**Kick-off: ready-built 6-inch FPV racing quadcopter**

Our customers are hobby dealers who sell to club racing pilots. They want a craft that flies out of the box, without battery, receiver or handset. Their pilots crash every weekend, repair at home and buy standard spares, so the usual interfaces are fixed. We plan 1,500 a year.

What it must do:

- Fly on 6-inch propellers and a four- to six-cell battery, 25.2 V at most, 35 mm wide and up to 250 g. The battery is changed between heats without tools.
- Weigh no more than 450 g without battery.
- Give total thrust of at least eight times the flying weight, for 15 s at a time. The structure must carry 18 N of lift at each rotor.
- Reach 100 km/h in level flight.
- Fit a carrying case 370 mm square and 85 mm high inside, with propellers and antenna on and the battery off.
- Let the pilot set the camera anywhere from level to 45° up. The lens must stay behind its guard at every setting.
- Take 70 N, ten times the flying weight, on that guard from the front, side or top.
- If one corner breaks, the owner replaces that corner only, without soldering.
- Work in dry weather, out of grass and dust.

What it must mate with:

- Motors: four M3 screws on a 16 mm circle. Propellers: M5 thread.
- Circuit boards: M3 on a 30.5 mm square.
- Camera: 19 mm wide, M2 threads in its sides.
- Battery: XT60 plug. Antenna: SMA.

Factory cost should stay under 160 euros, so that dealers can sell below 300. The electronics will take most of that, so look hard at everything else.

Processes, materials and suppliers are open. I want a verdict on each line above, including those we miss.

## Design

At the brief's limits the craft flies at 450 + 250 = 700 g, or 6.9 N. Eight times that is 55 N, so each rotor must give about 14 N. The frame is sized for 18 N at each.

**Where the rotors go**

A 6-inch disc is 152.4 mm across, so the case allows rotor centres up to 217 mm apart. I put them 176.8 mm apart on a square, each 125 mm from the centre. That leaves 24.4 mm between discs and sweeps a square of 329 mm. Going to the case's limit would put the motors 154 mm out and raise the bending at the arm's screw by 31 %. One arm design can serve all four corners.

**Four corners that break one at a time**

A one-piece cross would have the fewest joints, but one broken corner would scrap it all. I use four separate arms, 6 mm thick, held between a 2.5 mm bottom plate and a 2 mm top plate. Two 2 mm dowels place each arm. Three M3 screws pass its root: the arm screw, a board-stack screw and a screw into the camera guard's foot. The root's holes have a lead-in on both faces, so the same arm is turned over for two of the corners: 6,000 a year of one routed piece.

The front and rear roots leave a tunnel 21 mm wide and 6 mm high between the plates. A 20 mm hook-and-loop strap runs through it, so the plates need no strap slots. The battery sits on 3 mm of EPDM, 1.35 mm clear of the screw heads.

Cost settles the laminate. Carbon laminate is about eight times as stiff and five times as strong as phenolic, but far dearer. I choose phenolic laminate. At the arm screw, 32.5 mm from the centre, 18 N gives 18 × 92.5 = 1,665 N mm. Counting just the arm's own 11 mm of width, less the 3.2 mm hole, the stress is about 37 MPa, against roughly 100 MPa for the laminate. Stiffness is poorer. With 7 GPa and 85 mm of free arm, the motor rises about 3 mm at full lift. All the outlines would rout in carbon unchanged. The PET sheet under the lowest board already allows for a plate that conducts.

**Lift and current**

A gearbox would add mass and something to break, so the propeller sits directly on an outrunner motor. I build the motor round a bought wound stator, 23 mm across and 8 mm high, rated 1,950 rpm/V. That is 0.0049 N m per ampere, so 47 A gives 0.23 N m. At 22,000 rpm this is 530 W into the disc. An ideal disc would turn that into 23 N; I estimate 16 N from a real small blade. The blade's pitch is 2π × 57 × tan 16.5° = 106 mm, or 39 m/s at that speed.

The base and bell are 7075, turned and then milled. The flux ring is mild steel, turned from tube, with 1.5 mm of wall behind the magnets. Fourteen teeth on the bell space the magnets. Two 684 bearings sit in the base, their centres 10 mm apart. The stainless shaft slides through them and is held by a screw, a washer and an O-ring at its foot, so a pilot can draw the rotor by hand once that screw is out. A flanged M5 lock nut clamps the propeller on a serrated seat. The propellers are moulded in polycarbonate, 3,000 a year of each hand.

Each motor has three 2.3 mm silicone wires along its arm, under one cable tie. They end at one speed-controller board in the middle, with four 40 A channels. Controllers out on the arms would cool better, but would be lost with the arm. Each channel limits its motor to 47 A, so six cells run at about 60 % pulse width.

**Boards and camera inside a guard**

Three boards stand on the 30.5 mm pattern: speed controller, flight controller and video board, 15 mm high in all. Moulded silicone pieces separate them and keep the gyro's board off the metal screws. Transmitter, camera and buzzer draw about 3.75 W, or 0.75 A of the 5 V converter's 2 A.

The guard is two milled 7075 sides, 5.5 mm thick and 18 mm apart, joined by two turned posts and carried at the rear by two short legs. Laminate cheeks would be cheaper, but each foot takes an M3 thread in its edge, which laminate won't hold. With 35 N on each side at the top, and each front leg taken as a lone cantilever, the 5 mm neck above the foot sees about 47 MPa, against about 500 MPa at yield.

A recess 0.55 mm deep in each side makes a 19.1 mm bay, and the camera slides in from the nose. One M2 screw a side is both pivot and clamp. The recess's rear edges stop the camera at 0° and 50°.

The same bracket turned upright would take the antenna to about 101 mm, over the case's 85. I lean it back to 42° above level, which brings the tip to 73 mm.

**Putting it together**

Nuts and dowels are pressed into the plates first, then arms, top plate and screws go on. Battery leads, capacitors and motor wires are soldered to the speed controller on the bench, and board and motors go on together. The other boards follow, then the rear legs, antenna bracket and guard. The camera is plugged in ahead of the nose and slid home. Propellers go on last, after the motors' directions are checked.

**What the brief gets**

- Flying out of the box: missed as drawn. The flight controller needs a socket for the pilot's receiver, which isn't in the model yet.
- Propellers, battery and tool-free change: met; 6-inch discs, 25.2 V parts, a 35 mm wide pad and a strap.
- Mass: to be tested; 375 g is specified. My estimate with propellers, nuts and strap is nearer 410 g, still to be weighed.
- Thrust: to be tested. Four times 16 N is 9.3 times the 6.9 N flying weight.
- Full throttle for 15 s: to be tested. I estimate the transistors at about 144 °C after 20 s, in the propellers' wash. The 47 A is also above the stator's rated 39 A, so its windings' heat has to be worked out. The board must never be loaded on a bench without a fan, so it senses its transistors' heat and throttles all four motors back before their limit. Without a cap the XT60 would carry 4 × 47 = 188 A on four cells and about 110 A on six, against a 60 A rating, and there is no fuse. The speed controller also caps the total battery current at what tests show the plug bears for 15 s, and no craft is sold without both limits; the cap may cost the eightfold thrust, which takes about 110 × (55/64)^1.5 = 88 A on six cells and 150 A on four. If the plug bears less, the XT60 or the thrust must change: a question for you, still open.
- 18 N a rotor: to be tested. Even doubled at the hole's edge, the arm's 37 MPa is 74 against 100; its fatigue isn't shown and must be calculated. The lift enters the lower bearing through the O-ring, so the rotor will rise a little.
- 100 km/h: to be tested; the pitch allows 140 km/h before slip and drag.
- Case: met; 329 × 329 × 73 mm.
- Camera range: met, 0 to 50°.
- Lens behind its guard: met. Sides ending 3 mm further back would be about flush with the lens near 40°, but with the camera level its upper rim would stand about 1.5 mm ahead of them. As drawn, the level rim is 3 − 1.5 = 1.5 mm behind their front edge, and at 50° the lower rim is about 2 mm behind it; the sides may show at the picture's edges.
- 70 N on the guard: to be tested. The metal has plenty in hand; the laminate under the feet is the doubt, and its bending at the foot screws must be worked out first.
- One corner replaced without soldering: met for arm, propeller and rotor; missed for a broken stator, whose wires are soldered. Each motor's three wires need a plug that bears 47 A; its mass and its place on the arm have to be worked out. An arm is a bench job: its cable tie is cut, its motor unscrews and stays on its wires, but the bottom plate must come off, with all the arm and stack screws and that arm's foot screw.
- Grass and dust: to be tested. The motors are open, with a 0.2 mm air gap, which must grow if grit jams them.
- Interfaces: met; 16 mm circle, M5, 30.5 mm square, 19 mm camera, XT60 and SMA.
- Cost: not costed; only a priced parts list can show the 160 euros. One arm for four corners, phenolic laminate and flat routed plates serve it. A complete bought motor should be priced against mine.

The model doesn't have the motor plugs or the receiver's socket yet.

The phenolic arms are the main weakness. They carry the lift, but they are soft enough to trouble the flight control and will break in crashes that carbon would survive. If the first flights confirm that, the frame's material is where the cost aim should give way.

design.py (build123d, millimetres) builds the pieces and their assembly, and ends with product, the parts list, where each made piece names the folder of its shop programs. Its other words: bodies: what moves as one, the first standing still; joins: how the copies of a body hold; joints: a tree, each at 0 in the pose drawn; holds_by: the pair that keeps a setting, or hand, or load; stops: copies that meet at the end of a range; cables: drawn only; order: each copy with the way it comes from, and how far; show: about six seconds of the product at work; in_place: wound, tied or threaded where it sits; yearly: how many are made in a year; spec: the ratings, loads, sizes and flows of such a product; drives: what moves each axis; tools: tool points with their payload; balances: it walks, flies, swims or balances. Part 1 of 2:

FILE: design.py
"""6-inch FPV racing quadcopter. The nose points to -y, the craft's left is +x."""
import functools
import math

from build123d import *


UP = (Align.CENTER, Align.CENTER, Align.MIN)
DOWN = (Align.CENTER, Align.CENTER, Align.MAX)
CORNERS = [(-1, 1), (-1, -1), (1, 1), (1, -1)]  # rear right, front right, rear left, front left
SIDES = (1, -1)  # left, right

# Frame
MOTOR_R = 125
BUTTON_HEAD = 1.65
STRAP_W, STRAP_T = 20, 1.5  # battery strap
CUSHION_T, CUSHION_X, CUSHION_Y, CUSHION_NOTCH = 3, 17.5, 20, 11.5  # rubber seat for a 35 wide battery, higher than the screw heads
BOTTOM_T, ARM_T, TOP_T = 2.5, 6, 2
BOTTOM_Z = STRAP_T + CUSHION_T
ARM_Z = BOTTOM_Z + BOTTOM_T
DECK = ARM_Z + ARM_T
TOP = DECK + TOP_T
ROOT_W, SHANK_W, ARM_CHAMFER = 11, 10, 0.5
PAD_TIP, PAD_HOLE = 23, 7
STACK = 30.5 / 2  # 30.5 x 30.5 M3 flight stack pattern
ARM_SCREW_R = 32.5
FOOT_X, FOOT_Y = 12, 35.5
PRONG_IN, PRONG_OUT, PRONG_TIP, NOTCH_Y = 7.5, 16.5, 40, 24
TUNNEL_W, ROOT_GAP = STRAP_W + 1, 0.2  # between front and rear roots, and between left and right ones
DOWELS, DOWEL_D, DOWEL_L = [(3, 13.5), (10, 17.5)], 2, 10  # two place each arm and hold it up until the screws are in
DOWEL_PRESS, DOWEL_SLIP, LEAD_IN = 1.95, 2.05, 0.3
TOP_REACH, TOP_WAIST, TOP_WINDOW = 37.5, 19, 12
BOTTOM_REACH, BOTTOM_W, BOTTOM_WAIST, BOTTOM_WINDOW = 39.5, 12, 20.5, 12
M3_CLEAR, M2_CLEAR, PRESS_NUT_HOLE = 3.2, 2.2, 4.2

# Cage: profiles are drawn in y and height above the top plate
CAGE_IN, SIDE_T, CAGE_CHAMFER = 9, 5.5, 0.6
HINGE = (FOOT_Y, 22.3)
RAIL_SLOPE, RAIL_END_R, RAIL_H = 8.5, 3, 7.2
POST_S, POST_DROP, POST_D, POST_THREAD = (22, 52), 3.5, 5, 8
POST_SEAT, POST_SINK = POST_D + 0.1, 0.5  # the posts' ends sit in the sides
POST_L = 2 * (CAGE_IN + POST_SINK)
LEG_PLAY = 0.05  # between a rear leg's flat top and the rail that clocks it
RAIL_SLOT = (27, 47, 2.5)
RAIL_HOLE_S = (14, 57.5)
NOSE, BROW_S, FOOT_H = (-52.2, 20.5), 78.3, 7.5  # the level lens's upper rim stays 1.5 behind the front edge
PIVOT = (-36, 23.2)
SCREW_POCKET_W, SCREW_POCKET_L, SCREW_POCKET_ANGLE, SCREW_POCKET_DEPTH = 5.2, 8, 228, 3
WAVE_WASHER_T = 0.5  # keeps the camera's clamp pressed
HINGE_BORE, HINGE_BORE_DEPTH = 4.2, 2.2
EAR_T, EAR_R = 3, 2.5
LEG_HOLES, LEG_HOLE_PITCH, LEG_HOLE_ANGLE, LEG_HOLE_D = (42, 5.7), 1.9, 33, 1
LEG_SLOT = ((36.4, 16.3), (40, 10.8), 2.2)
ANTENNA_RISE, ANTENNA_DROP = 42, 10.5
HOLDER_T, HOLDER_L, WING_FROM, WING_HALF = 3, 14.5, 5, 8.8
HOLDER_HALF = CAGE_IN - EAR_T
SMA_SCREW, SMA_HOLE, SMA_FLANGE_T = 12.2 / 2, 4.3, 1.6  # two-hole SMA flange

# Camera: 19 mm micro size, M2 side threads, M12 lens
CAMERA_W, CAMERA_H, CAMERA_PLATE, CAMERA_BACK, LENS_FRONT, LENS_D = 19, 16.5, 2.5, 9, 8.5, 14
TILT, TILT_MAX = 40, 50
CAMERA_PLAY = 0.1
STOP_DEPTH = (CAMERA_W + CAMERA_PLAY) / 2 - CAGE_IN
CAMERA_BOSS, CAMERA_BOSS_D, CAMERA_BOSS_FRONT = (6.6, -6.9), 4, 3.5

# Motor 2308, heights above the arm
BOLT_R = 8  # four M3 on the 16 mm motor circle
MOTOR_WASHER_T = 0.5  # keeps the screws' tips 1.1 from the coils
BASE_D, BASE_T, SCALLOP_R, SCALLOP_AT = 21.5, 4, 4.2, 11.3
SHOULDER_D, TUBE_D, TUBE_TOP, LAND_D = 12.4, 11, 15, 8  # bearing tube
BEARING_BORE, BEARING_D, BEARING_W, INNER_RING_D = 4, 9, 4, 5.6  # two 684 bearings
BEARING_SEAT, JOURNAL_D = BEARING_D - 0.01, BEARING_BORE - 0.004  # gauged seats leave the bearings their play; the shaft slides, so the rotor can be drawn
BEARING_Z = (1, TUBE_TOP - BEARING_W)
STATOR_D, STATOR_H, STATOR_Z, TEETH = 23, 8, 6, 12
AIR_GAP, POLES, MAGNET_ARC = 0.2, 14, 21
BELL_D, RING_Z, RING_H = 29.6, 4.6, 10.8
RING_BORE = 26.6  # leaves 1.5 of steel to carry the magnets' flux
RIM_Z, RIM_T = RING_Z + RING_H, 0.8
SPIGOT_Z, SPIGOT_BORE, ROOF_Z = STATOR_Z + STATOR_H, 25, 16.4  # inside of the bell
COMB_Z, MAGNET_PLAY = SPIGOT_Z - 1.5, 0.4  # teeth on the spigot space the magnets, with this play in degrees
PUTTY_ARC, PUTTY_T = 30, 1  # under the magnets, where balancing to G2.5 asks for it
GLUE_GAP, RING_EDGE = 0.02, 0.2
SEAT_Z, SEAT_D, FACET = 20, 13, (12.2, 18)
SERRATIONS, SERRATION_DEPTH = 18, 0.25  # the seat bites into the propeller's hub
SPOKES, SPOKE_W, WINDOW_IN, WINDOW_OUT, WINDOW_R = 6, 2.2, 6.8, 12.8, 1.1
WINDOW_Z = RIM_Z - 0.4  # the windows end here, above the spigot's wall
SHAFT_SEAT, SHAFT_PRESS, COLLAR_D, SPACER_D = 5.2, 0.03, 7, 5.5
SHAFT_FOOT, SHAFT_TOP, THREAD_Z, SHAFT_HOLLOW = 0.35, 35.5, 21.5, (2.5, 14)
RETAINER_THREAD, RETAINER_CORE, RETAINER_T = 5.5, 2.05, 0.5  # screw and washer under the rotor
SLEEVE_FROM, SLEEVE_TO, WIRE_D, WIRE_PITCH, SLEEVE_WALL = 13.5, 21.5, 2.3, 2.4, 0.6
WIRE_END = 9.5  # from the motor's axis: the three wires rise to the coils where the base's scallop is wide enough for them
TIE_R, WIRE_X = 45.5, 29.4  # the tie along the arm, and where the middle wire runs beside the stack
SIGNAL_D, SIGNAL_BEND = 0.7, 2.2

# Propeller 6 x 4.2 x 3 for an M5 shaft
PROP_R, BLADES, HUB_D, HUB_H, HUB_BORE, DRAFT = 76.2, 3, 14.5, 7, 5.1, 1
HUB_GROOVE, HUB_GROOVE_DEPTH, HUB_RIB = (4.1, 5.4), 3.5, 1.6  # radii of the cored ring in the hub's top, which a rib crosses at each blade
NUT_FLATS, NUT_H, NUT_COLLAR, NUT_FLANGE = 8, 4.9, 2.2, (11.8, 1)  # DIN 6926 M5, tightened on the hub by spanner to 1 N m
TRAILING_EDGE, LEAST_WALL = 0.4, 0.9
# Blade stations: radius, chord, blade angle, thickness, sweep of mid-chord, height of mid-chord
STATIONS = [(4.4, 11, 24, 3.3, 0, 3.5), (10, 13.4, 27, 2.6, 0, 3.8), (16, 16.4, 27, 2, 0, 4.2),
            (23, 18.4, 26, 1.7, 0, 4.5), (31, 18.8, 25, 1.6, 0, 4.6), (40, 17.8, 22.5, 1.5, 0, 4.6),
            (49, 16, 19, 1.3, -0.1, 4.5), (57, 13.8, 16.5, 1.2, -0.4, 4.4), (64, 11.4, 15, 1.1, -0.9, 4.3),
            (70, 8.8, 13.5, 1.1, -1.6, 4.2), (74, 6, 13, 1, -2.5, 4.1), (76, 3.4, 12.5, 1, -3.4, 4)]
# Aerofoil, toward the round nose: share of the chord, and share of the thickness (in the tail, of what is over the least wall)
FOIL_TAIL, FOIL_NOSE, CAMBER = [(0.08, 0), (0.24, 0.44), (0.46, 0.83)], [(0.68, 1), (0.87, 0.88), (0.97, 0.5), (1, 0)], 0.035
HANDS = (-1, 1, 1, -1)  # 1 turns anticlockwise seen from above
PROP_ANGLES = (66, 80, 185, 215)
BELL_ANGLES = (6, 34, 25, 5)

# Board stack
VOLTS = 25.2  # six cells, full
VTX_WATTS, CAMERA_WATTS = 3, 0.6  # both at 5 V
PRESS_NUT_D, PRESS_NUT_H = 6.3, 1.5
ESC_GAP, SKIRT_D, SKIRT_H = 3.2, 8, 2.1  # the stack rings cap the press nuts and carry the speed controller
SHEET_T, SHEET_Y = 0.5, 23.5  # insulates the top plate from the motor wires' joints
ESC_T, BOARD_T, LOWER_GAP, UPPER_GAP = 1.6, 1.2, 4, 3.8
ESC_Z = TOP + ESC_GAP
FC_Z = ESC_Z + ESC_T + LOWER_GAP
VIDEO_Z = FC_Z + BOARD_T + UPPER_GAP
ESC_X, ESC_Y, ESC_TAB_X, ESC_TAB_Y = 18, 22.5, 12.8, 30
FC_HALF, VIDEO_HALF, VIDEO_WAIST = 18.5, 19, 17
DAMPER_D, DAMPER_NECK, DAMPER_BORE, DAMPER_HOLE = 7.6, 4.4, 3, 4.5
DAMPER_SQUEEZE = 0.25  # at each end, by the stack nuts
PHASE_X, PHASE_Y = 16.3, (3, 8, 20.6)
BATTERY_PAD, LEAD_D = (3.6, 26.5), 4.3  # XT60 contacts are 7.2 apart
BATTERY_HOLE = 3.3  # the leads go through the board and are soldered from below, over the frame's rear notch
CAP_X, CAP_Y, CAP_LEAD_D, CAP_NECK = 10.5, 26.5, 0.6, 2  # the leads bend down side by side, this far from the seal
BIG_CAP, SMALL_CAP = (7.6, 20, 10, 3.5), (6.3, 8, 3.9, 2.5)  # diameter, length, height of the axis above the board, lead pitch
CAP_SLEEVE_T, CAP_CRIMP = 0.3, 2.2
STAKING_X, STAKING_SIZE = -9.8, (4, 4.6, 7.5)
VTX_SIZE, VTX_Y, VTX_BOARD_T, VTX_LID_H = (27, 20, 5), -1, 1.4, 2
BUZZER_AT, BUZZER_D, BUZZER_H = (3.5, 14), 9, 5.5
# JST SH side-entry sockets, all facing forward: ways, x, y, height of the board's top
SOCKETS = {"esc": (8, 0, -19.2, ESC_Z + ESC_T), "fc motors": (8, -5.2, -15.2, FC_Z + BOARD_T),
           "fc video": (6, 5.8, 6.8, FC_Z + BOARD_T), "video": (6, 5.8, -15.6, VIDEO_Z + BOARD_T),
           "camera": (3, -5.2, -15.6, VIDEO_Z + BOARD_T)}
PLUG_END, PLUG_AXIS = -4.2, 1.45
XT60_AT, XT60_YAW = (-3, 75, TOP + 3.5), 8
XT60_CAP_T, XT60_SPOUT, XT60_SLEEVE = 1.5, 6, 11


def polar(r, angle, about=(0, 0)):
    return about[0] + r * math.cos(math.radians(angle)), about[1] + r * math.sin(math.radians(angle))


def turned(x, y, angle, about=(0, 0)):
    return polar(y, angle + 90, polar(x, angle, about))


def on_arm(along, across):
    """Frame coordinates of a place on the rear left arm."""
    return turned(along, across, 45)


def on_root(x, y):
    """Arm coordinates of a place in the frame's rear left quarter."""
    return turned(x, y, -45)


def on_rail(forward, drop):
    """A place on the cage rail: forward of the rear hinge, below the top edge."""
    return turned(-forward, RAIL_END_R - drop, -RAIL_SLOPE, HINGE)


def on_holder(out, down):
    """A place beside the rear hinge: along the antenna, and down the holder's plate."""
    return turned(out, -down, ANTENNA_RISE, HINGE)


def on_camera(front, up, tilt):
    return turned(-front, up, -tilt, PIVOT)


def outline(corners):
    """A face through corners (x, y) or (x, y, radius)."""
    edges, ends = [], []
    for before, corner, after in zip(corners[-1:] + corners[:-1], corners, corners[1:] + corners[:1]):
        at = Vector(corner[:2])
        if len(corner) < 3:
            ends.append((at, at))
            continue
        back, on = (Vector(before[:2]) - at).normalized(), (Vector(after[:2]) - at).normalized()
        half = math.acos(back.dot(on)) / 2
        run, rise = corner[2] / math.tan(half), corner[2] / math.sin(half) - corner[2]
        ends.append((at + back * run, at + on * run))
        edges.append(Edge.make_three_point_arc(ends[-1][0], at + (back + on).normalized() * rise, ends[-1][1]))
    edges += [Edge.make_line(a[1], b[0]) for a, b in zip(ends, ends[1:] + ends[:1]) if (a[1] - b[0]).length > 1e-5]
    face = Face(Wire.combine(edges)[0])
    return face if face.normal_at().Z > 0 else -face


def half_section(corners):
    """A face of corners (radius, z), to be revolved about z."""
    return Plane.XZ * outline(corners)


def four_quarters(quarter):
    half = quarter + [(-x, *rest) for x, *rest in reversed(quarter)]
    return half + [(x, -y, *rest) for x, y, *rest in reversed(half)]


def four(x, y):
    return [(sx * x, sy * y) for sx, sy in CORNERS]


# ---------------------------------------------------------------- frame
STACK_HOLES, FOOT_HOLES, ARM_SCREW_HOLES = four(STACK, STACK), four(FOOT_X, FOOT_Y), four(*on_arm(ARM_SCREW_R, 0))
ROOT_HOLES = [on_root(STACK, STACK), (ARM_SCREW_R, 0), on_root(FOOT_X, FOOT_Y)]
DOWEL_HOLES, ROOT_DOWELS = [at for dowel in DOWELS for at in four(*dowel)], [on_root(*dowel) for dowel in DOWELS]
MOTOR_HOLES = [polar(BOLT_R, 45 + 90 * k, (MOTOR_R, 0)) for k in range(4)]
ROOT_OFFSET = ROOT_W / math.sqrt(2)
PRONG = [(PRONG_OUT, PRONG_OUT + ROOT_OFFSET, 3), (PRONG_OUT, PRONG_TIP, 3), (PRONG_IN, PRONG_TIP, 3), (PRONG_IN, NOTCH_Y, 4)]


def arm_outline():
    pad = [(-20, SHANK_W / 2, 20), (-7.5, 13.4, 5), (0, 10, 7), (9.5, 14.2, 5), (15, 5.5, 12)]
    right = [(MOTOR_R + x, -y, r) for x, y, r in pad]
    left = [(MOTOR_R + x, y, r) for x, y, r in reversed(pad)]
    root = [(*on_root(x, y), r) for x, y, r in PRONG + [(ROOT_GAP / 2, NOTCH_Y, 1), (ROOT_GAP / 2, TUNNEL_W / 2, 1), (TUNNEL_W / 2 + ROOT_OFFSET, TUNNEL_W / 2, 4)]]
    taper = (BOTTOM_REACH + 10, ROOT_W / 2, 200)
    return outline([(taper[0], -taper[1], taper[2]), *right, (MOTOR_R + PAD_TIP, 0, 2.5), *left, taper, *root])


def make_arm():
    with BuildPart() as arm:
        extrude(arm_outline(), ARM_T / 2, both=True)
        chamfer(arm.edges().group_by(Axis.Z)[0] + arm.edges().group_by(Axis.Z)[-1], ARM_CHAMFER)
        for places, diameter in ((ROOT_HOLES, M3_CLEAR), (ROOT_DOWELS, DOWEL_SLIP)):
            with Locations(*[Plane((x, y, side * ARM_T / 2), z_dir=(0, 0, side)) for x, y in places for side in SIDES]):
                CounterSinkHole(diameter / 2, diameter / 2 + LEAD_IN, counter_sink_angle=90)
        with Locations(*MOTOR_HOLES):
            Hole(M3_CLEAR / 2)
        with Locations((MOTOR_R, 0)):
            Hole(PAD_HOLE / 2)
    return arm.part


def top_plate_outline():
    lobe = [(*on_arm(TOP_REACH, -ROOT_W / 2), 6), (*on_arm(TOP_REACH, ROOT_W / 2), 1.4)]
    return outline(four_quarters([(TOP_WAIST, TOP_WAIST - ROOT_OFFSET, 6), *lobe, *PRONG]))


def make_top_plate():
    with BuildPart() as plate:
        extrude(top_plate_outline(), TOP_T)
        with Locations(*ARM_SCREW_HOLES, *FOOT_HOLES):
            Hole(M3_CLEAR / 2)
        with Locations(*STACK_HOLES):
            Hole(PRESS_NUT_HOLE / 2)
        with Locations(*[Plane((x, y, 0), z_dir=(0, 0, -1)) for x, y in DOWEL_HOLES]):
            CounterSinkHole(DOWEL_SLIP / 2, DOWEL_SLIP / 2 + LEAD_IN, counter_sink_angle=90)
        Hole(TOP_WINDOW / 2)  # cooling air for the speed controller
    return plate.part


def bottom_plate_outline():
    inner = BOTTOM_WAIST - BOTTOM_W / math.sqrt(2)
    tip = [(*on_arm(BOTTOM_REACH, across * BOTTOM_W / 2), 2) for across in (-1, 1)]
    return outline(four_quarters([(BOTTOM_WAIST, inner, 6), *tip, (inner, BOTTOM_WAIST, 6)]))


def make_bottom_plate():
    with BuildPart() as plate:
        extrude(bottom_plate_outline(), BOTTOM_T)
        with Locations(*STACK_HOLES):
            Hole(M3_CLEAR / 2)
        with Locations(*ARM_SCREW_HOLES):
            Hole(PRESS_NUT_HOLE / 2)
        with Locations(*[(x, y, BOTTOM_T) for x, y in DOWEL_HOLES]):
            CounterSinkHole(DOWEL_PRESS / 2, DOWEL_PRESS / 2 + LEAD_IN, counter_sink_angle=90)
        Hole(BOTTOM_WINDOW / 2)  # to thread the strap
    return plate.part


CUSHION_CORNERS = four_quarters([(CUSHION_X, CUSHION_NOTCH, 2), (CUSHION_NOTCH, CUSHION_NOTCH, 3), (CUSHION_NOTCH, CUSHION_Y, 2)])
SHEET_NOTCH = (STACK - SKIRT_D / 2 - 0.1, STACK + SKIRT_D / 2 + 0.1)
SHEET_CORNERS = four_quarters([(TOP_WAIST, SHEET_NOTCH[0], 1), (SHEET_NOTCH[0], SHEET_NOTCH[0], 4), (*SHEET_NOTCH, 4), (TOP_WAIST, SHEET_NOTCH[1], 1), (TOP_WAIST, SHEET_Y, 1.5)])


def make_battery_pad():
    """Self-adhesive rubber between the stack screws' heads"""
    with BuildPart() as pad:
        extrude(outline(CUSHION_CORNERS), CUSHION_T)
        Hole(BOTTOM_WINDOW / 2)
    return pad.part


def make_insulating_sheet():
    """Self-adhesive film, notched round the stack rings"""
    with BuildPart() as sheet:
        extrude(outline(SHEET_CORNERS), SHEET_T)
        Hole(TOP_WINDOW / 2)
    return sheet.part


# ---------------------------------------------------------------- cage
POSTS = [on_rail(s, POST_DROP) for s in POST_S]
SCREW_POCKET_END = polar(SCREW_POCKET_L, SCREW_POCKET_ANGLE, PIVOT)
RAIL_SLOT_ENDS = [on_rail(s, POST_DROP) for s in RAIL_SLOT[:2]]
LEG_HOLE_PLACES = [turned(i * LEG_HOLE_PITCH, j * LEG_HOLE_PITCH, LEG_HOLE_ANGLE, LEG_HOLES) for i in (-1, 0, 1) for j in (-0.5, 0.5)]


def slot(start, end, width):
    with BuildSketch() as sketch:
        SlotArc(Edge.make_line(start, end), width)
    return sketch.face()


def side_outline():
    end = 2 * RAIL_END_R
    return outline([
        (-FOOT_Y - 3.2, 0, 0.8), (-FOOT_Y + 3, 0, 0.8), (-FOOT_Y + 3, FOOT_H, 0.8), (-37.8, FOOT_H, 1.6), (-40.2, 12.3, 2),
        (-32.5, 21, 4), (-26.2, 22, 2), (*on_rail(58.5, RAIL_H), 2.5), (*on_rail(18, RAIL_H), 6), (*on_rail(13, end), 6),
        (*on_rail(-RAIL_END_R, end), RAIL_END_R), (*on_rail(-RAIL_END_R, 0), RAIL_END_R), (*on_rail(BROW_S, 0), 4), (*NOSE, 4)])


def side_window():
    return outline([(-39.2, 28.2, 1.1), (-32, 25.3, 2), (-28.8, 25.3, 1.5), (-24.6, 31, 1.1), (-36, 32.7, 1.5)])


def stop_recess():
    """The camera slides in from the nose along this recess; the back of its plate meets the two rear edges at the ends of the tilt"""
    reach, middle, mouth = CAMERA_H / 2 + 1, TILT_MAX / 2, NOSE[0] - 3
    low, high = PIVOT[1] - reach, PIVOT[1] + reach
    return outline([
        on_camera(-CAMERA_PLATE / math.cos(math.radians(middle)), 0, middle), (*on_camera(-CAMERA_PLATE, reach + 1, TILT_MAX), 1.6),
        (PIVOT[0] + reach / 2, high, 4), (mouth, high, 1.6), (mouth, low, 1.6), (*on_camera(-CAMERA_PLATE, -reach, 0), 1.6)])


def upright_hole(at, direction, diameter, depth):
    """A hole in a cage plate's edge, in line with the feet."""
    return Solid.make_cylinder(diameter / 2, depth, Plane((*at, FOOT_X - CAGE_IN), z_dir=(*direction, 0)))


@functools.cache
def make_cage_side_left():
    with BuildPart() as side:
        extrude(side_outline(), SIDE_T)
        chamfer(side.edges().group_by(Axis.Z)[-1], CAGE_CHAMFER)
        extrude(side_window(), SIDE_T, mode=Mode.SUBTRACT)
        extrude(slot(*RAIL_SLOT_ENDS, RAIL_SLOT[2]), SIDE_T, mode=Mode.SUBTRACT)
        extrude(stop_recess(), STOP_DEPTH, mode=Mode.SUBTRACT)
        extrude(Pos(Z=SIDE_T) * slot(PIVOT, SCREW_POCKET_END, SCREW_POCKET_W), SCREW_POCKET_DEPTH, dir=(0, 0, -1), mode=Mode.SUBTRACT)
        with Locations(*[Plane((*at, 0), z_dir=(0, 0, -1)) for at in POSTS]):
            CounterBoreHole(M3_CLEAR / 2, POST_SEAT / 2, POST_SINK)
        with Locations(PIVOT):
            Hole(M2_CLEAR / 2)
        with Locations((*HINGE, SIDE_T)):
            CounterBoreHole(M2_CLEAR / 2, HINGE_BORE / 2, HINGE_BORE_DEPTH)
        add(upright_hole((-FOOT_Y, 0), (0, 1), 3, FOOT_H + 1), mode=Mode.SUBTRACT)
        for s in RAIL_HOLE_S:  # M2 for a canopy or fin
            add(upright_hole(on_rail(s, 0), polar(1, -90 - RAIL_SLOPE), 2, RAIL_H + 1), mode=Mode.SUBTRACT)
    return side.part


def make_cage_side_right():
    return mirror(make_cage_side_left(), Plane.XY)


LEG_TOP = [on_rail(s, 2 * RAIL_END_R + LEG_PLAY) for s in (-2.6, 3.4)]
LEG_KNEE = (36.4, 12.6)


def leg_outline():
    return outline([(FOOT_Y - 3, 0, 0.8), (FOOT_Y + 3, 0, 0.8), (45.7, 4.5, 1.5), (45.7, 8.2, 1.5), (43, 10.8, 2.5), (*LEG_TOP[0], 0.8),
                    (*LEG_TOP[1], 0.8), (*LEG_KNEE, 8), (38.8, FOOT_H, 1.6), (FOOT_Y - 3, FOOT_H, 0.8)])


def ear_outline():
    """The holder's wings lie on the ear's rear edge."""
    with BuildSketch() as ear:
        with Locations(HINGE):
            Circle(EAR_R)
        add(outline([on_holder(-HOLDER_T / 2, 0), (*on_holder(-HOLDER_T / 2, 8.5), 0.8), (37.2, 13.2, 2), (32.9, 18.8, 2), (33.1, HINGE[1])]))
        fillet(ear.vertices().sort_by_distance(on_holder(-HOLDER_T / 2, EAR_R))[0], 1.6)
    return ear.face()


@functools.cache
def make_rear_leg_left():
    with BuildPart() as leg:
        extrude(leg_outline(), SIDE_T)
        chamfer(leg.edges().group_by(Axis.Z)[-1], CAGE_CHAMFER)
        extrude(ear_outline(), EAR_T, dir=(0, 0, -1))
        extrude(slot(*LEG_SLOT), SIDE_T, dir=(0, 0, 1), mode=Mode.SUBTRACT)
        with Locations(HINGE):
            Hole(M2_CLEAR / 2)
        with Locations(*LEG_HOLE_PLACES):
            Hole(LEG_HOLE_D / 2)
        add(upright_hole((FOOT_Y, 0), (0, 1), 3, FOOT_H + 1), mode=Mode.SUBTRACT)
    return leg.part


def make_rear_leg_right():
    return mirror(make_rear_leg_left(), Plane.XY)


def holder_outline():
    """Seen along the hinge: x runs along the antenna, -y down the plate."""
    with BuildSketch() as sketch:
        Circle(EAR_R)
        add(outline([(-HOLDER_T / 2, 0), (-HOLDER_T / 2, -HOLDER_L, 0.8), (HOLDER_T / 2, -HOLDER_L, 0.8), (HOLDER_T / 2, 0)]))
        fillet([v for v in sketch.vertices() if -EAR_R < v.Y < -1], 3.1)
    return sketch.face()


def wing_outline():
    return outline([(-HOLDER_T / 2, -WING_FROM, 0.8), (-HOLDER_T / 2, -HOLDER_L, 0.8), (HOLDER_T / 2, -HOLDER_L, 0.8), (HOLDER_T / 2, -WING_FROM, 0.8)])


def make_antenna_holder():
    with BuildPart() as holder:
        extrude(holder_outline(), HOLDER_HALF, both=True)
        extrude(wing_outline(), WING_HALF, both=True)
        Hole(1)
        with Locations(Plane.YZ):
            with Locations((-ANTENNA_DROP, 0)):
                Hole(SMA_HOLE / 2)
            with Locations(*[(-ANTENNA_DROP, side * SMA_SCREW) for side in SIDES]):
                Hole(1)
    return holder.part


def make_cross_post():
    """Knurled, tapped M3 at both ends."""
    with BuildPart() as post:
        Cylinder(POST_D / 2, POST_L)
        chamfer(post.edges().filter_by(GeomType.CIRCLE), LEAD_IN)
        with Locations(*[Plane((0, 0, side * POST_L / 2), z_dir=(0, 0, side)) for side in SIDES]):
            CounterBoreHole(1.25, 1.5, POST_THREAD)
    return post.part


# ---------------------------------------------------------------- motor
BASE_HOLES = [polar(BOLT_R, 45 + 90 * k) for k in range(4)]
BASE_OUTSIDE = [(TUBE_D / 2 - GLUE_GAP - LEAD_IN, TUBE_TOP), (TUBE_D / 2 - GLUE_GAP, TUBE_TOP - LEAD_IN), (TUBE_D / 2 - GLUE_GAP, STATOR_Z),
                (SHOULDER_D / 2, STATOR_Z), (SHOULDER_D / 2, BASE_T), (BASE_D / 2 - LEAD_IN, BASE_T), (BASE_D / 2, BASE_T - LEAD_IN), (BASE_D / 2, 0)]
BASE_LOWER_BORE = [(BEARING_SEAT / 2 + LEAD_IN, 0), (BEARING_SEAT / 2, LEAD_IN), (BEARING_SEAT / 2, BEARING_Z[0] + BEARING_W), (LAND_D / 2, BEARING_Z[0] + BEARING_W)]
BASE_UPPER_BORE = [(BEARING_SEAT / 2 + LEAD_IN, TUBE_TOP), (BEARING_SEAT / 2, TUBE_TOP - LEAD_IN), (BEARING_SEAT / 2, BEARING_Z[1]), (LAND_D / 2, BEARING_Z[1])]


def make_motor_base():
    """Cross-shaped foot and bearing tube"""
    with BuildPart() as base:
        revolve(half_section(BASE_OUTSIDE + BASE_LOWER_BORE + BASE_UPPER_BORE[::-1]), Axis.Z)
        with PolarLocations(SCALLOP_AT, 4):
            Cylinder(SCALLOP_R, BASE_T, align=UP, mode=Mode.SUBTRACT)
        with Locations(*BASE_HOLES):
            Cylinder(1.5, BASE_T, align=UP, mode=Mode.SUBTRACT)
    return base.part


YOKE_R, SHOE_R, TOOTH_W = 6.7, 10.7, 1.7  # under the coils


def make_stator_core():
    with BuildPart() as core:
        with BuildSketch(Plane.XY.offset(STATOR_Z)):
            Circle(STATOR_D / 2)
            Circle(SHOE_R, mode=Mode.SUBTRACT)
            with PolarLocations(STATOR_D / 2, TEETH, start_angle=180 / TEETH):
                Rectangle(3, 1.4, mode=Mode.SUBTRACT)
            with PolarLocations((YOKE_R + SHOE_R) / 2, TEETH):
                Rectangle(SHOE_R - YOKE_R + 0.6, TOOTH_W)
            Circle(YOKE_R)
            Circle(TUBE_D / 2, mode=Mode.SUBTRACT)
        extrude(amount=STATOR_H)
    return core.part


def make_winding():
    """Twelve coils, joined by their crossovers under the yoke."""
    start, end, overhang = YOKE_R + 0.2, SHOE_R - 0.4, 1.4
    with BuildPart() as coil:
        for radius, width, rise in ((start, 3.4, overhang - 0.2), (end, 4.4, overhang)):
            with BuildSketch(Plane.YZ.offset(radius)):
                with Locations((0, STATOR_Z + STATOR_H / 2)):
                    SlotOverall(STATOR_H + 2 * rise, width, rotation=90)
        loft()
        with Locations((start, 0, STATOR_Z + STATOR_H / 2)):
            Box(10, TOOTH_W, STATOR_H, mode=Mode.SUBTRACT)
    with BuildPart() as winding:
        with PolarLocations(0, TEETH):
            add(coil.part)
        revolve(half_section([(6.4, 4.6), (7.4, 4.6), (7.4, 5.6), (6.4, 5.6)]), Axis.Z)
    return winding.part


BELL_OUTSIDE = [(SEAT_D / 2, SEAT_Z), (SEAT_D / 2, SEAT_Z - 0.4), FACET, (BELL_D / 2 - 0.9, RIM_Z + RIM_T),
                (BELL_D / 2 - LEAD_IN, RIM_Z + RIM_T), (BELL_D / 2, RIM_Z + RIM_T - LEAD_IN), (BELL_D / 2, RIM_Z)]
BELL_SPIGOT = [(RING_BORE / 2 - GLUE_GAP, RIM_Z), (RING_BORE / 2 - GLUE_GAP, COMB_Z + LEAD_IN), (RING_BORE / 2 - GLUE_GAP - LEAD_IN, COMB_Z)]
BELL_INSIDE = [(SPIGOT_BORE / 2, COMB_Z), (SPIGOT_BORE / 2, ROOF_Z - 1.1), (SPIGOT_BORE / 2 - 1.1, ROOF_Z)]
BELL_BORE = [(SHAFT_SEAT / 2 + LEAD_IN, ROOF_Z), (SHAFT_SEAT / 2, ROOF_Z + LEAD_IN), (SHAFT_SEAT / 2, SEAT_Z)]


def bell_window(outer):
    """The opening between two spokes, out to a radius."""
    with BuildSketch() as window:
        add(outline([(0, 0), polar(2 * outer, -180 / SPOKES), polar(2 * outer, 180 / SPOKES)]).moved(Pos(SPOKE_W / 2 / math.sin(math.pi / SPOKES), 0)))
        Circle(outer, mode=Mode.INTERSECT)
        Circle(WINDOW_IN, mode=Mode.SUBTRACT)
        fillet(window.vertices(), WINDOW_R)
    return window.face()


def magnet_seat():
    """The gap between two teeth of the spigot."""
    return outline([(0, 0), *(polar(BELL_D * 0.6, side * (MAGNET_ARC + MAGNET_PLAY) / 2) for side in SIDES)])


def make_bell_top():
    with BuildPart() as bell:
        revolve(half_section(BELL_OUTSIDE + BELL_SPIGOT + BELL_INSIDE + BELL_BORE), Axis.Z)
        for k in range(SPOKES):
            spin = Rot(Z=k * 360 / SPOKES)
            extrude(spin * Pos(Z=RIM_Z + RIM_T) * bell_window(BELL_D / 2 + 2), SEAT_Z, dir=(0, 0, 1), mode=Mode.SUBTRACT)
            extrude(spin * Pos(Z=WINDOW_Z) * bell_window(WINDOW_OUT), SEAT_Z, dir=(0, 0, 1), mode=Mode.SUBTRACT)
        for k in range(POLES):
            extrude(Rot(Z=k * 360 / POLES) * magnet_seat(), SPIGOT_Z, dir=(0, 0, 1), mode=Mode.SUBTRACT)
        with Locations((0, 0, SEAT_Z)), PolarLocations(SEAT_D / 3, SERRATIONS):
            Box(SEAT_D * 0.4, SERRATION_DEPTH * math.sqrt(2), SERRATION_DEPTH * math.sqrt(2), rotation=(45, 0, 0), mode=Mode.SUBTRACT)
    return bell.part


def make_flux_ring():
    with BuildPart() as ring:
        with Locations((0, 0, RING_Z)):
            Cylinder(BELL_D / 2, RING_H, align=UP)
        Hole(RING_BORE / 2)
        chamfer(ring.edges().filter_by(GeomType.CIRCLE), RING_EDGE)
    return ring.part


def make_magnet():
    inner, outer = STATOR_D / 2 + AIR_GAP, RING_BORE / 2 - GLUE_GAP
    with BuildPart() as magnet:
        revolve(Rot(Z=-MAGNET_ARC / 2) * half_section([(inner, STATOR_Z), (outer, STATOR_Z), (outer, SPIGOT_Z), (inner, SPIGOT_Z)]), Axis.Z, MAGNET_ARC)
    return magnet.part


def make_balancing_putty():
    outer, low = RING_BORE / 2, STATOR_Z - PUTTY_T
    with BuildPart() as putty:
        revolve(half_section([(outer - PUTTY_T, STATOR_Z), (outer - PUTTY_T, low, 0.6), (outer, low), (outer, STATOR_Z)]), Axis.Z, PUTTY_ARC)
    return putty.part


SEAT_R = (SHAFT_SEAT + SHAFT_PRESS) / 2
SHAFT_LOWER = [(JOURNAL_D / 2 - LEAD_IN, SHAFT_FOOT), (JOURNAL_D / 2, SHAFT_FOOT + LEAD_IN), (JOURNAL_D / 2, TUBE_TOP),
               (SPACER_D / 2, TUBE_TOP), (SPACER_D / 2, TUBE_TOP + 0.4), (COLLAR_D / 2, TUBE_TOP + 0.4)]
SHAFT_UPPER = [(2, SHAFT_TOP), (2.5, SHAFT_TOP - 0.5), (2.5, SEAT_Z - 0.1), (SEAT_R, SEAT_Z - 0.5), (SEAT_R, ROOF_Z), (COLLAR_D / 2, ROOF_Z)]


def make_shaft():
    """M5 propeller thread above, M2.5 retaining thread below."""
    with BuildPart() as shaft:
        revolve(half_section([(0, SHAFT_FOOT), *SHAFT_LOWER, *SHAFT_UPPER[::-1], (0, SHAFT_TOP)]), Axis.Z)
        with Locations((0, 0, SHAFT_TOP)):
            Cylinder(SHAFT_HOLLOW[0] / 2, SHAFT_HOLLOW[1], align=DOWN, mode=Mode.SUBTRACT)
        with Locations((0, 0, SHAFT_FOOT)):
            Cylinder(1.25, RETAINER_THREAD, align=UP, mode=Mode.SUBTRACT)
            Cylinder(RETAINER_CORE / 2, RETAINER_THREAD + 1.5, align=UP, mode=Mode.SUBTRACT)
    return shaft.part


def blade_section(station, hand):
    """Points (y, z) of the upper and lower face, from trailing to leading edge."""
    _, chord, angle, thickness, sweep, height = station
    walls = [(0, TRAILING_EDGE), *[(t, LEAST_WALL + share * (thickness - LEAST_WALL)) for t, share in FOIL_TAIL], *[(t, share * thickness) for t, share in FOIL_NOSE]]
    upper, lower = [], []
    for t, wall in walls:
        y, z = polar((t - 0.5) * chord, angle, (sweep, height))
        z += 4 * CAMBER * chord * t * (1 - t)
        half = wall / 2 / math.cos(math.radians(angle))
        upper.append((hand * y, z + half))
        lower.append((hand * y, z - half))
    return upper, lower


def blade(hand):
    wires = []
    for station in STATIONS:
        upper, lower = ([Vector(station[0], y, z) for y, z in face] for face in blade_section(station, hand))
        round_the_nose = upper + lower[-2::-1]
        wires.append(Wire([Edge.make_spline(round_the_nose, parameters=list(range(len(round_the_nose)))), Edge.make_line(lower[0], upper[0])]))
    return Solid.make_loft(wires)


def propeller(hand):
    rim = HUB_D / 2 - math.tan(math.radians(DRAFT)) * HUB_H / 2
    with BuildPart() as prop:
        revolve(half_section([(0, 0), (rim, 0), (HUB_D / 2, HUB_H / 2), (rim, HUB_H), (0, HUB_H)]), Axis.Z)
        with PolarLocations(0, BLADES):
            add(blade(hand))
        with BuildSketch(Plane.XY.offset(HUB_H)) as groove:
            Circle(HUB_GROOVE[1])
            Circle(HUB_GROOVE[0], mode=Mode.SUBTRACT)
            with PolarLocations(HUB_GROOVE[0], BLADES):
                Rectangle(HUB_GROOVE[0], HUB_RIB, mode=Mode.SUBTRACT)
            fillet(groove.vertices(), 0.4)
        extrude(amount=-HUB_GROOVE_DEPTH, taper=DRAFT, mode=Mode.SUBTRACT)
        Hole(HUB_BORE / 2)
    return prop.part


def make_propeller_ccw():
    return propeller(1)


def make_propeller_cw():
    return propeller(-1)


# ---------------------------------------------------------------- boards
def esc_outline():
    half = [(ESC_X, -ESC_Y, 1.5), (ESC_X, ESC_Y, 1.5), (ESC_TAB_X, ESC_Y, 1), (ESC_TAB_X, ESC_TAB_Y, 1.5)]
    return outline(half + [(-x, y, r) for x, y, r in reversed(half)])


def fc_outline():
    return outline(four_quarters([(FC_HALF, FC_HALF, FC_HALF - STACK)]))


def video_outline():
    return outline(four_quarters([(VIDEO_WAIST, 9.5, 2), (VIDEO_HALF, 11.5, 2), (VIDEO_HALF, VIDEO_HALF, VIDEO_HALF - STACK)]))


BATTERY_HOLES = [(side * BATTERY_PAD[0], BATTERY_PAD[1]) for side in SIDES]
CAP_HOLES = [[(side * CAP_X, CAP_Y + pole * size[3] / 2) for pole in (-1, 1)] for side, size in zip(SIDES, (BIG_CAP, SMALL_CAP))]


def make_speed_controller():
    with BuildPart() as board:
        extrude(esc_outline(), ESC_T)
        with Locations(*STACK_HOLES):
            Hole(M3_CLEAR / 2)
        with Locations(*BATTERY_HOLES):
            Hole(BATTERY_HOLE / 2)
        with Locations(*CAP_HOLES[0], *CAP_HOLES[1]):
            Hole(CAP_LEAD_D / 2 + 0.1)
    return board.part


def make_flight_controller():
    with BuildPart() as board:
        extrude(fc_outline(), BOARD_T)
        with Locations(*STACK_HOLES):
            Hole(DAMPER_HOLE / 2)
    return board.part


def make_video_board():
    with BuildPart() as board:
        extrude(video_outline(), BOARD_T)
        with Locations(*STACK_HOLES):
            Hole(M3_CLEAR / 2)
    return board.part


def make_stack_ring():
    """Stands on the top plate, caps the press nut and carries the speed controller"""
    bore, nut, skirt, top = DAMPER_BORE / 2, PRESS_NUT_D / 2, SKIRT_D / 2, ESC_GAP + DAMPER_SQUEEZE
    with BuildPart() as ring:
        revolve(half_section([(nut, 0), (skirt, 0), (skirt, SKIRT_H, 0.5), (nut + 0.2, SKIRT_H), (nut + 0.2, top, 0.4), (bore, top), (bore, PRESS_NUT_H), (nut, PRESS_NUT_H)]), Axis.Z)
    return ring.part


def make_damper():
    """Stands on the speed controller; its neck centres the flight controller."""
    bore, neck, big, foot, top = DAMPER_BORE / 2, DAMPER_NECK / 2, DAMPER_D / 2, -DAMPER_SQUEEZE, LOWER_GAP + DAMPER_SQUEEZE
    tip = LOWER_GAP + BOARD_T - DAMPER_SQUEEZE
    with BuildPart() as damper:
        revolve(half_section([(bore, foot), (big - 0.7, foot, 0.5), (big - 0.7, 1.7), (big - 0.2, 1.7, 0.4), (big - 0.2, top, 0.6), (neck, top), (neck, tip, 0.3), (bore, tip)]), Axis.Z)
    return damper.part


def make_damper_ring():
    """Lies on the flight controller and carries the video board."""
    bore, big, foot, step, top = DAMPER_BORE / 2, DAMPER_D / 2, -DAMPER_SQUEEZE, UPPER_GAP - 1.2, UPPER_GAP + DAMPER_SQUEEZE
    with BuildPart() as ring:
        revolve(half_section([(bore, foot), (big, foot, 0.6), (big, step, 0.5), (big - 0.6, step), (big - 0.6, top, 0.5), (bore, top)]), Axis.Z)
    return ring.part


# ---------------------------------------------------------------- bought units
def make_camera_housing():
    """The lens looks along z; x is the pivot. Two screw bosses run along opposite corners."""
    half = CAMERA_W / 2
    with BuildPart() as housing:
        Box(CAMERA_W, CAMERA_H, 2 * CAMERA_PLATE)
        chamfer(housing.edges().filter_by(Axis.Z), 1.5)
        with Locations((0, 0, -CAMERA_BACK)):
            Cylinder(7.3, CAMERA_BACK, align=UP)
            with Locations(*[(side * CAMERA_BOSS[0], side * CAMERA_BOSS[1]) for side in SIDES]):
                Cylinder(CAMERA_BOSS_D / 2, CAMERA_BACK + CAMERA_BOSS_FRONT, align=UP)
        fillet(housing.edges().group_by(Axis.Z)[-1], 0.8)
        Cylinder(6, 2 * CAMERA_BACK, mode=Mode.SUBTRACT)
        with Locations(*[Plane((side * half, 0, 0), z_dir=(side, 0, 0)) for side in SIDES]):
            Cylinder(1, 3.3, align=DOWN, mode=Mode.SUBTRACT)
    return housing.part


def make_camera_lens():
    ring = CAMERA_PLATE + 1.6
    with BuildPart() as lens:
        revolve(half_section([(0, -5), (6, -5), (6, CAMERA_PLATE), (7.3, CAMERA_PLATE), (7.3, ring), (6, ring), (6, ring + 0.8), (LENS_D / 2, ring + 1.2),
                              (LENS_D / 2, LENS_FRONT, 0.5), (5.5, LENS_FRONT), (5.5, LENS_FRONT - 1), (0, LENS_FRONT - 1)]), Axis.Z)
        with Locations((0, 0, CAMERA_PLATE)), PolarLocations(7.45, 24):
            Cylinder(0.5, ring - CAMERA_PLATE, align=UP, mode=Mode.SUBTRACT)
    return lens.part


def make_camera_glass():
    with BuildPart() as glass:
        with BuildSketch(Plane.XZ):
            with BuildLine():
                Polyline((0, LENS_FRONT + 0.7), (0, LENS_FRONT - 1), (5.5, LENS_FRONT - 1), (5.5, LENS_FRONT - 0.3))
                TangentArc((0, LENS_FRONT + 0.7), (5.5, LENS_FRONT - 0.3), tangent=(1, 0))
            make_face()
        revolve(axis=Axis.Z)
        with Locations((0, 0, LENS_FRONT + 0.6)):
            Torus(1.7, 0.2, mode=Mode.SUBTRACT)  # rim of the inner lens
    return glass.part


def make_camera_board():
    with BuildPart() as board:
        with BuildSketch(Plane.XY.offset(-CAMERA_BACK)):
            RectangleRounded(17.4, 17.4, 1.5)
        extrude(amount=-BOARD_T)
        with Locations((-3.5, 0, -CAMERA_BACK - BOARD_T)):
            Box(5, 5, 2.9, align=DOWN)  # socket with its plug
    return board.part


def make_video_transmitter():
    """A board, a shield's frame with its solder gaps, and the lid over it."""
    width, length, height = VTX_SIZE
    with BuildPart() as vtx:
        Box(width, length, VTX_BOARD_T, align=UP)
        with BuildSketch(Plane.XY.offset(VTX_BOARD_T)):
            RectangleRounded(width - 1.4, length - 1.4, 0.6)
        extrude(amount=height - VTX_BOARD_T - VTX_LID_H)
        with BuildSketch(Plane.XY.offset(height - VTX_LID_H)):
            RectangleRounded(width - 1, length - 1, 0.8)
        extrude(amount=VTX_LID_H)
        chamfer(vtx.edges().group_by(Axis.Z)[-1], 0.3)
        with Locations((-10, -1, height), (-10, 6, height)):
            Cylinder(0.9, 0.5, align=DOWN, mode=Mode.SUBTRACT)
        with Locations(*[(side * width / 2, y, VTX_BOARD_T) for side in SIDES for y in (-length / 2 + 2.5, length / 2 - 3.5)]):
            Box(2.4, 1.6, height - VTX_BOARD_T - 0.6, align=UP, mode=Mode.SUBTRACT)
        with Locations((-width / 2, 0, 3)):
            Box(2, 3, 2)  # U.FL plug
    return vtx.part


def make_buzzer():
    with BuildPart() as buzzer:
        Cylinder(BUZZER_D / 2, BUZZER_H, align=UP)
        chamfer(buzzer.edges().group_by(Axis.Z)[-1], 0.3)
        with Locations((0, 0, BUZZER_H)):
            Hole(0.9, 2)
    return buzzer.part


def make_socket(ways):
    with BuildPart() as socket:
        with Locations((0, -0.45, 0)):
            Box(ways + 2, 4.25, 2 * PLUG_AXIS, align=UP)
        with Locations((0, -1.7, PLUG_AXIS)):
            Box(ways + 0.76, 5, 1.9, mode=Mode.SUBTRACT)  # grips the plug
    return socket.part


def make_plug(ways):
    with BuildPart() as plug:
        with Locations((0, -1.7, PLUG_AXIS)):
            Box(ways + 0.8, 5, 1.9)
        with Locations((0, PLUG_END + 0.7, PLUG_AXIS)):
            Box(ways + 2, 1.4, 2.6)
    return plug.part


def can_section(size, skin):
    """Half a capacitor's can along z, with the crimp that holds its seal."""
    r, length = size[0] / 2 + skin, size[1]
    return [(r, 0, 0.4), (r, CAP_CRIMP - 0.8, 0.5), (r - 0.5, CAP_CRIMP, 0.7 - skin), (r, CAP_CRIMP + 0.8, 0.5), (r, length, 0.4)]


def can_plane(size):
    return Plane((-CAP_NECK, 0, size[2]), x_dir=(0, 1, 0), z_dir=(-1, 0, 0))


def make_capacitor(size):
    """Lies along x above the board; the origin is midway between its lead holes."""
    diameter, length, height, pitch = size
    with BuildPart() as can:
        revolve(half_section([(0, 0), *can_section(size, 0), (0, length)]), Axis.Z)
        with Locations((0, 0, length)), PolarLocations(0, 2, angular_range=180):
            Box(0.7 * diameter, 0.3, 0.3, mode=Mode.SUBTRACT)  # scored vent
    with BuildPart() as capacitor:
        add(can_plane(size) * can.part)
        for y in (-pitch / 2, pitch / 2):
            with BuildLine() as lead:
                FilletPolyline((-CAP_NECK - 0.5, y, height), (0, y, height), (0, y, -ESC_T - 0.5), radius=0.7)
            sweep(Face(Wire.make_circle(CAP_LEAD_D / 2, Plane((-CAP_NECK - 0.5, y, height), z_dir=(1, 0, 0)))), lead.wire())
    return capacitor.part


def make_capacitor_sleeve():
    with BuildPart() as sleeve:
        revolve(can_plane(BIG_CAP) * half_section([(0, 0), *can_section(BIG_CAP, CAP_SLEEVE_T), (0, BIG_CAP[1])]), Axis((0, 0, BIG_CAP[2]), (1, 0, 0)))
        revolve(can_plane(BIG_CAP) * half_section([(0, 0), *can_section(BIG_CAP, 0), (0, BIG_CAP[1])]), Axis((0, 0, BIG_CAP[2]), (1, 0, 0)), mode=Mode.SUBTRACT)
    return sleeve.part


def make_staking():
    """A bead of hot-melt on the board holds the big capacitor's free end and the small one's leads against vibration."""
    with BuildPart() as bead:
        with Locations((STAKING_X, 0)):
            Box(*STAKING_SIZE, align=UP)
        fillet(bead.edges().filter_by(Axis.Z), 1.2)
        with Locations(Plane((STAKING_X, 0, BIG_CAP[2]), z_dir=(1, 0, 0))):
            Cylinder(BIG_CAP[0] / 2 + CAP_SLEEVE_T, BIG_CAP[1], mode=Mode.SUBTRACT)
        with Locations((-CAP_X, 0)):
            add(make_capacitor(SMALL_CAP), mode=Mode.SUBTRACT)
    return bead.part

def make_xt60_body():
    """XT60 plug, 16 x 8, its mouth toward +y. A flanged cap with two spouts covers the solder cups."""
    shape = [(-8, -4, 0.5), (5.2, -4, 0.5), (8, -1.6, 0.5), (8, 1.6, 0.5), (5.2, 4, 0.5), (-8, 4, 0.5)]
    across = Plane((0, 0, 0), x_dir=(-1, 0, 0), z_dir=(0, 1, 0))
    section = lambda wide, high: outline([(x * wide, y * high, r) for x, y, r in shape])
    with BuildPart() as body:
        extrude(across * section(1, 1), 16)
        extrude(across.offset(8) * section(0.9, 0.8), 8, mode=Mode.SUBTRACT)
        extrude(across * section(0.96, 0.92), -0.3)
        extrude(across.offset(-0.3) * section(1.03, 1.06), -XT60_CAP_T)
        with Locations((1, 3.7, 4), (1, 3.7, -4)):
            Box(11, 4.6, 0.8, mode=Mode.SUBTRACT)
        with Locations(across), Locations(*[(side * BATTERY_PAD[0], 0) for side in SIDES]):
            Cone(2.7, 3.3, XT60_SPOUT, align=DOWN)
            Cylinder(2.4, XT60_SLEEVE, align=DOWN)  # shrink sleeves
            Cylinder(1.75, 8, align=UP, mode=Mode.SUBTRACT)
    return body.part


def make_xt60_pin():
    with BuildPart() as pin:
        with Locations(Plane((0, 0, 0), z_dir=(0, 1, 0))):
            Cylinder(1.75, 14.5, align=UP)
        fillet(pin.edges().group_by(Axis.Y)[-1], 0.8)
        with Locations((0, 12, 0)):
            Box(0.5, 6, 4, mode=Mode.SUBTRACT)
    return pin.part


SMA_D, SMA_TOP, SMA_TAIL, ANTENNA_NUT_Z, ANTENNA_NUT_H, ANTENNA_L, ANTENNA_D = 6.35, 9.5, 5, 4.5, 8.5, 49, 7


def make_sma_socket():
    """SMA jack, 1/4-36 UNS, on a two-hole flange."""
    with BuildPart() as socket:
        with BuildSketch():
            SlotOverall(16, 5.7)
        extrude(amount=SMA_FLANGE_T)
        Cylinder(SMA_D / 2, SMA_TOP, align=UP)
        Cylinder(2, SMA_TAIL, align=DOWN)
        with Locations(*[(side * SMA_SCREW, 0) for side in SIDES]):
            Hole(M2_CLEAR / 2)
    return socket.part


def make_antenna_nut():
    with BuildPart() as nut:
        with BuildSketch(Plane.XY.offset(ANTENNA_NUT_Z)):
            RegularPolygon(4, 6, major_radius=False)
        extrude(amount=ANTENNA_NUT_H - 2.5)
        with Locations((0, 0, ANTENNA_NUT_Z)):
            Cylinder(3.8, ANTENNA_NUT_H - 1.2, align=UP)
            Cylinder(2.8, ANTENNA_NUT_H, align=UP)
        Cylinder(SMA_D / 2, SMA_TOP, align=UP, mode=Mode.SUBTRACT)
    return nut.part


def make_antenna_rod():
    foot, r = ANTENNA_NUT_Z + ANTENNA_NUT_H, ANTENNA_D / 2
    with BuildPart() as rod:
        revolve(half_section([(0, foot), (r + 0.2, foot, 1), (r + 0.2, foot + 6, 6), (r - 0.2, foot + 9, 6), (r - 0.2, foot + ANTENNA_L, 3), (0, foot + ANTENNA_L)]), Axis.Z)
    return rod.part


WIRE_Z = WIRE_D / 2 + SLEEVE_WALL


def make_lead_sleeve():
    with BuildPart() as sleeve:
        with BuildSketch(Plane.YZ.offset(-SLEEVE_TO)), Locations((0, WIRE_Z)):
            SlotCenterToCenter(2 * WIRE_PITCH, 2 * WIRE_Z)
            SlotCenterToCenter(2 * WIRE_PITCH, WIRE_D, mode=Mode.SUBTRACT)
        extrude(amount=SLEEVE_TO - SLEEVE_FROM)
    return sleeve.part


def make_cable_tie():
    """Round the arm and its three wires, the head low on the outer side."""
    def loop(grow):
        half = [(ROOT_W / 2 + grow, -ARM_T - grow, 0.5 + grow), (ROOT_W / 2 + grow, 0.3 + grow / 2, 1 + grow), (WIRE_PITCH + 0.9 + grow / 2, WIRE_D + 0.3 + grow, 1.2 + grow)]
        return Plane.YZ * outline(half + [(-y, z, r) for y, z, r in reversed(half)])

    with BuildPart() as tie:
        with Locations((0, -ROOT_W / 2, -ARM_T - 2.2)):
            Box(4.4, 4.2, 3.8)
        fillet(tie.edges(), 1)
        extrude(loop(0.8), 1.25, both=True)
        extrude(loop(0), 3, both=True, mode=Mode.SUBTRACT)
    return tie.part


def make_battery_strap():
    def loop(grow):
        half = [(CUSHION_X + 0.6 + grow / 2, STRAP_T - grow, 1 + grow), (BOTTOM_WAIST + 0.5 + grow, BOTTOM_Z - 0.5 - grow / 2, 1 + grow), (BOTTOM_WAIST + 0.5 + grow, ARM_Z + grow, 0.4 + grow)]
        return Plane.XZ * outline(half + [(-x, z, r) for x, z, r in reversed(half)])

    with BuildPart() as strap:
        extrude(loop(STRAP_T), STRAP_W / 2, both=True)
        extrude(loop(0), STRAP_W, both=True, mode=Mode.SUBTRACT)
    return strap.part


# ---------------------------------------------------------------- standard parts
def screw(d, length, head, key, key_depth):
    with BuildPart() as part:
        revolve(half_section([(0, -length), (0.38 * d, -length), (d / 2, 0.12 * d - length), (d / 2, 0), *head, (0, head[-1][1])]), Axis.Z)
        with BuildSketch(Plane.XY.offset(head[-1][1])):
            if key:
                RegularPolygon(key / 2, 6, major_radius=False)
            else:
                Rectangle(d, d / 4)
                Rectangle(d / 4, d)
        extrude(amount=-key_depth, mode=Mode.SUBTRACT)
    return part.part


def make_cap_screw(d, length):
    r, key = {2: (1.9, 1.5), 3: (2.75, 2.5)}[d]
    return screw(d, length, [(r, 0), (r, 0.9 * d), (r - 0.08 * d, d)], key, 0.55 * d)


def make_button_screw(d, length):
    r, high, key = {2.5: (2.35, 1.4, 1.5), 3: (2.85, BUTTON_HEAD, 2)}[d]
    return screw(d, length, [(r, 0), (r, 0.4 * high, 0.3 * high), (0.6 * r, high, 0.6 * high), (0.42 * r, high)], key, 0.6 * high)


def make_pan_screw(length):
    return screw(2, length, [(2, 0), (2, 1, 0.5), (1.4, 1.6, 0.3), (1.1, 1.6)], 0, 0.9)


def make_nut(d, flats, height, collar, flange=None):
    corner, edge = flats / math.sqrt(3), 0.06 * flats
    with BuildPart() as nut:
        with BuildSketch():
            RegularPolygon(flats / 2, 6, major_radius=False)
        extrude(amount=height)
        revolve(half_section([(0, 0), (flats / 2 - 0.01, 0), (corner + 0.01, edge), (corner + 0.01, height - edge), (flats / 2 - 0.01, height), (0, height)]), Axis.Z, mode=Mode.INTERSECT)
        revolve(half_section([(0, height), (0.47 * flats, height), (0.47 * flats, height + collar, 0.7), (0, height + collar)]), Axis.Z)
        if flange:
            revolve(half_section([(0, 0), (flange[0] / 2, 0), (flange[0] / 2, flange[1]), (0.45 * flats, 1.7 * flange[1]), (0, 1.7 * flange[1])]), Axis.Z)
        Hole(d / 2)
    return nut.part


def make_press_nut():
    with BuildPart() as nut:
        Cylinder(PRESS_NUT_D / 2, PRESS_NUT_H, align=UP)
        Cylinder(PRESS_NUT_HOLE / 2, 0.9, align=DOWN)
        Hole(1.5)
    return nut.part


def make_dowel():
    with BuildPart() as dowel:
        Cylinder(DOWEL_D / 2, DOWEL_L, align=UP)
        chamfer(dowel.edges().filter_by(GeomType.CIRCLE), DOWEL_D / 10)
    return dowel.part


def make_ring(bore, outside, height):
    with BuildPart() as ring:
        Cylinder(outside / 2, height, align=UP)
        Hole(bore / 2)
    return ring.part


def make_o_ring(bore, cord):
    with BuildPart() as ring:
        Torus((bore + cord) / 2, cord / 2)
    return ring.part


# ---------------------------------------------------------------- places
ARM_ANGLES = [math.degrees(math.atan2(sy, sx)) for sx, sy in CORNERS]
FLIP = Rot(X=180)
ARMS = [Pos(Z=ARM_Z + ARM_T / 2) * Rot(Z=a) * Rot(X=90 - 90 * sx * sy) for a, (sx, sy) in zip(ARM_ANGLES, CORNERS)]
MOTORS = [Rot(Z=a) * Pos(MOTOR_R, 0, DECK) for a in ARM_ANGLES]
BELLS = [Pos(m.position) * Rot(Z=a) for m, a in zip(MOTORS, BELL_ANGLES)]
PROPS = [Pos(m.position) * Pos(Z=SEAT_Z) * Rot(Z=a) for m, a in zip(MOTORS, PROP_ANGLES)]
TIES = [Rot(Z=a) * Pos(TIE_R, 0, DECK) * Rot(Z=90 - 90 * sx * sy) for a, (sx, sy) in zip(ARM_ANGLES, CORNERS)]
CAGE = Pos(Z=TOP) * Plane.YZ.location
CAMERA = Pos(0, PIVOT[0], TOP + PIVOT[1]) * Rot(X=90 - TILT)
ANTENNA = Pos(0, 0, TOP) * Pos(0, *on_holder(HOLDER_T / 2, ANTENNA_DROP)) * Rot(X=ANTENNA_RISE - 90)
XT60 = Pos(XT60_AT) * Rot(Z=XT60_YAW)
SOCKET_AT = {name: Pos(*place) for name, (_, *place) in SOCKETS.items()}


def from_side(side, at, x):
    """A screw that goes into the cage from the left or right, its head bearing at x."""
    return Pos(side * x, at[0], TOP + at[1]) * Rot(Y=90 * side)


if __name__ == "__main__":
    arm, post, damper, damper_ring, press_nut = make_arm(), make_cross_post(), make_damper(), make_damper_ring(), make_press_nut()
    base, core, winding, bell, flux_ring = make_motor_base(), make_stator_core(), make_winding(), make_bell_top(), make_flux_ring()
    magnet, shaft, prop_cw, prop_ccw = make_magnet(), make_shaft(), make_propeller_cw(), make_propeller_ccw()
    inner_ring, outer_ring = make_ring(BEARING_BORE, INNER_RING_D, BEARING_W), make_ring(INNER_RING_D + 0.4, BEARING_D, BEARING_W)
    washer, preload_ring, stack_ring = make_ring(2.7, 6, RETAINER_T), make_o_ring(4, 0.8), make_stack_ring()
    dowel, putty = make_dowel(), make_balancing_putty()
    wave_washer, motor_washer = make_ring(M2_CLEAR, 5, WAVE_WASHER_T), make_ring(M3_CLEAR, 7, MOTOR_WASHER_T)
    arm_screw, foot_screw, post_screw = make_cap_screw(3, 12), make_cap_screw(3, 14), make_cap_screw(3, 12)
    hinge_screw, camera_screw, flange_screw = make_cap_screw(2, 10), make_pan_screw(5), make_pan_screw(4)
    stack_screw, motor_screw, shaft_screw = make_button_screw(3, 30), make_button_screw(3, 10), make_button_screw(2.5, 5)
    prop_nut, stack_nut, sleeve, tie, pin = make_nut(5, NUT_FLATS, NUT_H, NUT_COLLAR, NUT_FLANGE), make_nut(3, 5.5, 2.4, 1.6), make_lead_sleeve(), make_cable_tie(), make_xt60_pin()
    socket, plug = ({ways: make(ways) for ways in (8, 6, 3)} for make in (make_socket, make_plug))
    assembly = Compound(children=[
        Pos(Z=BOTTOM_Z) * make_bottom_plate(),  # Bottom plate-1
        *[Pos(x, y, BOTTOM_Z) * dowel for x, y in DOWEL_HOLES],  # Dowel
        Pos(Z=STRAP_T) * make_battery_pad(),  # Battery pad-1
        make_battery_strap(),  # Battery strap-1
        *[place * arm for place in ARMS],  # Arm
        Pos(Z=DECK) * make_top_plate(),  # Top plate-1
        *[Pos(x, y, BOTTOM_Z) * FLIP * press_nut for x, y in ARM_SCREW_HOLES],  # Press nut
        *[Pos(x, y, TOP) * press_nut for x, y in STACK_HOLES],  # Press nut
        *[Pos(x, y, TOP) * arm_screw for x, y in ARM_SCREW_HOLES],  # Arm screw
        *[Pos(x, y, BOTTOM_Z) * FLIP * stack_screw for x, y in STACK_HOLES],  # Stack screw
        *[Pos(x, y, ARM_Z) * FLIP * foot_screw for x, y in FOOT_HOLES],  # Foot screw
        *[m * base for m in MOTORS],  # Motor base
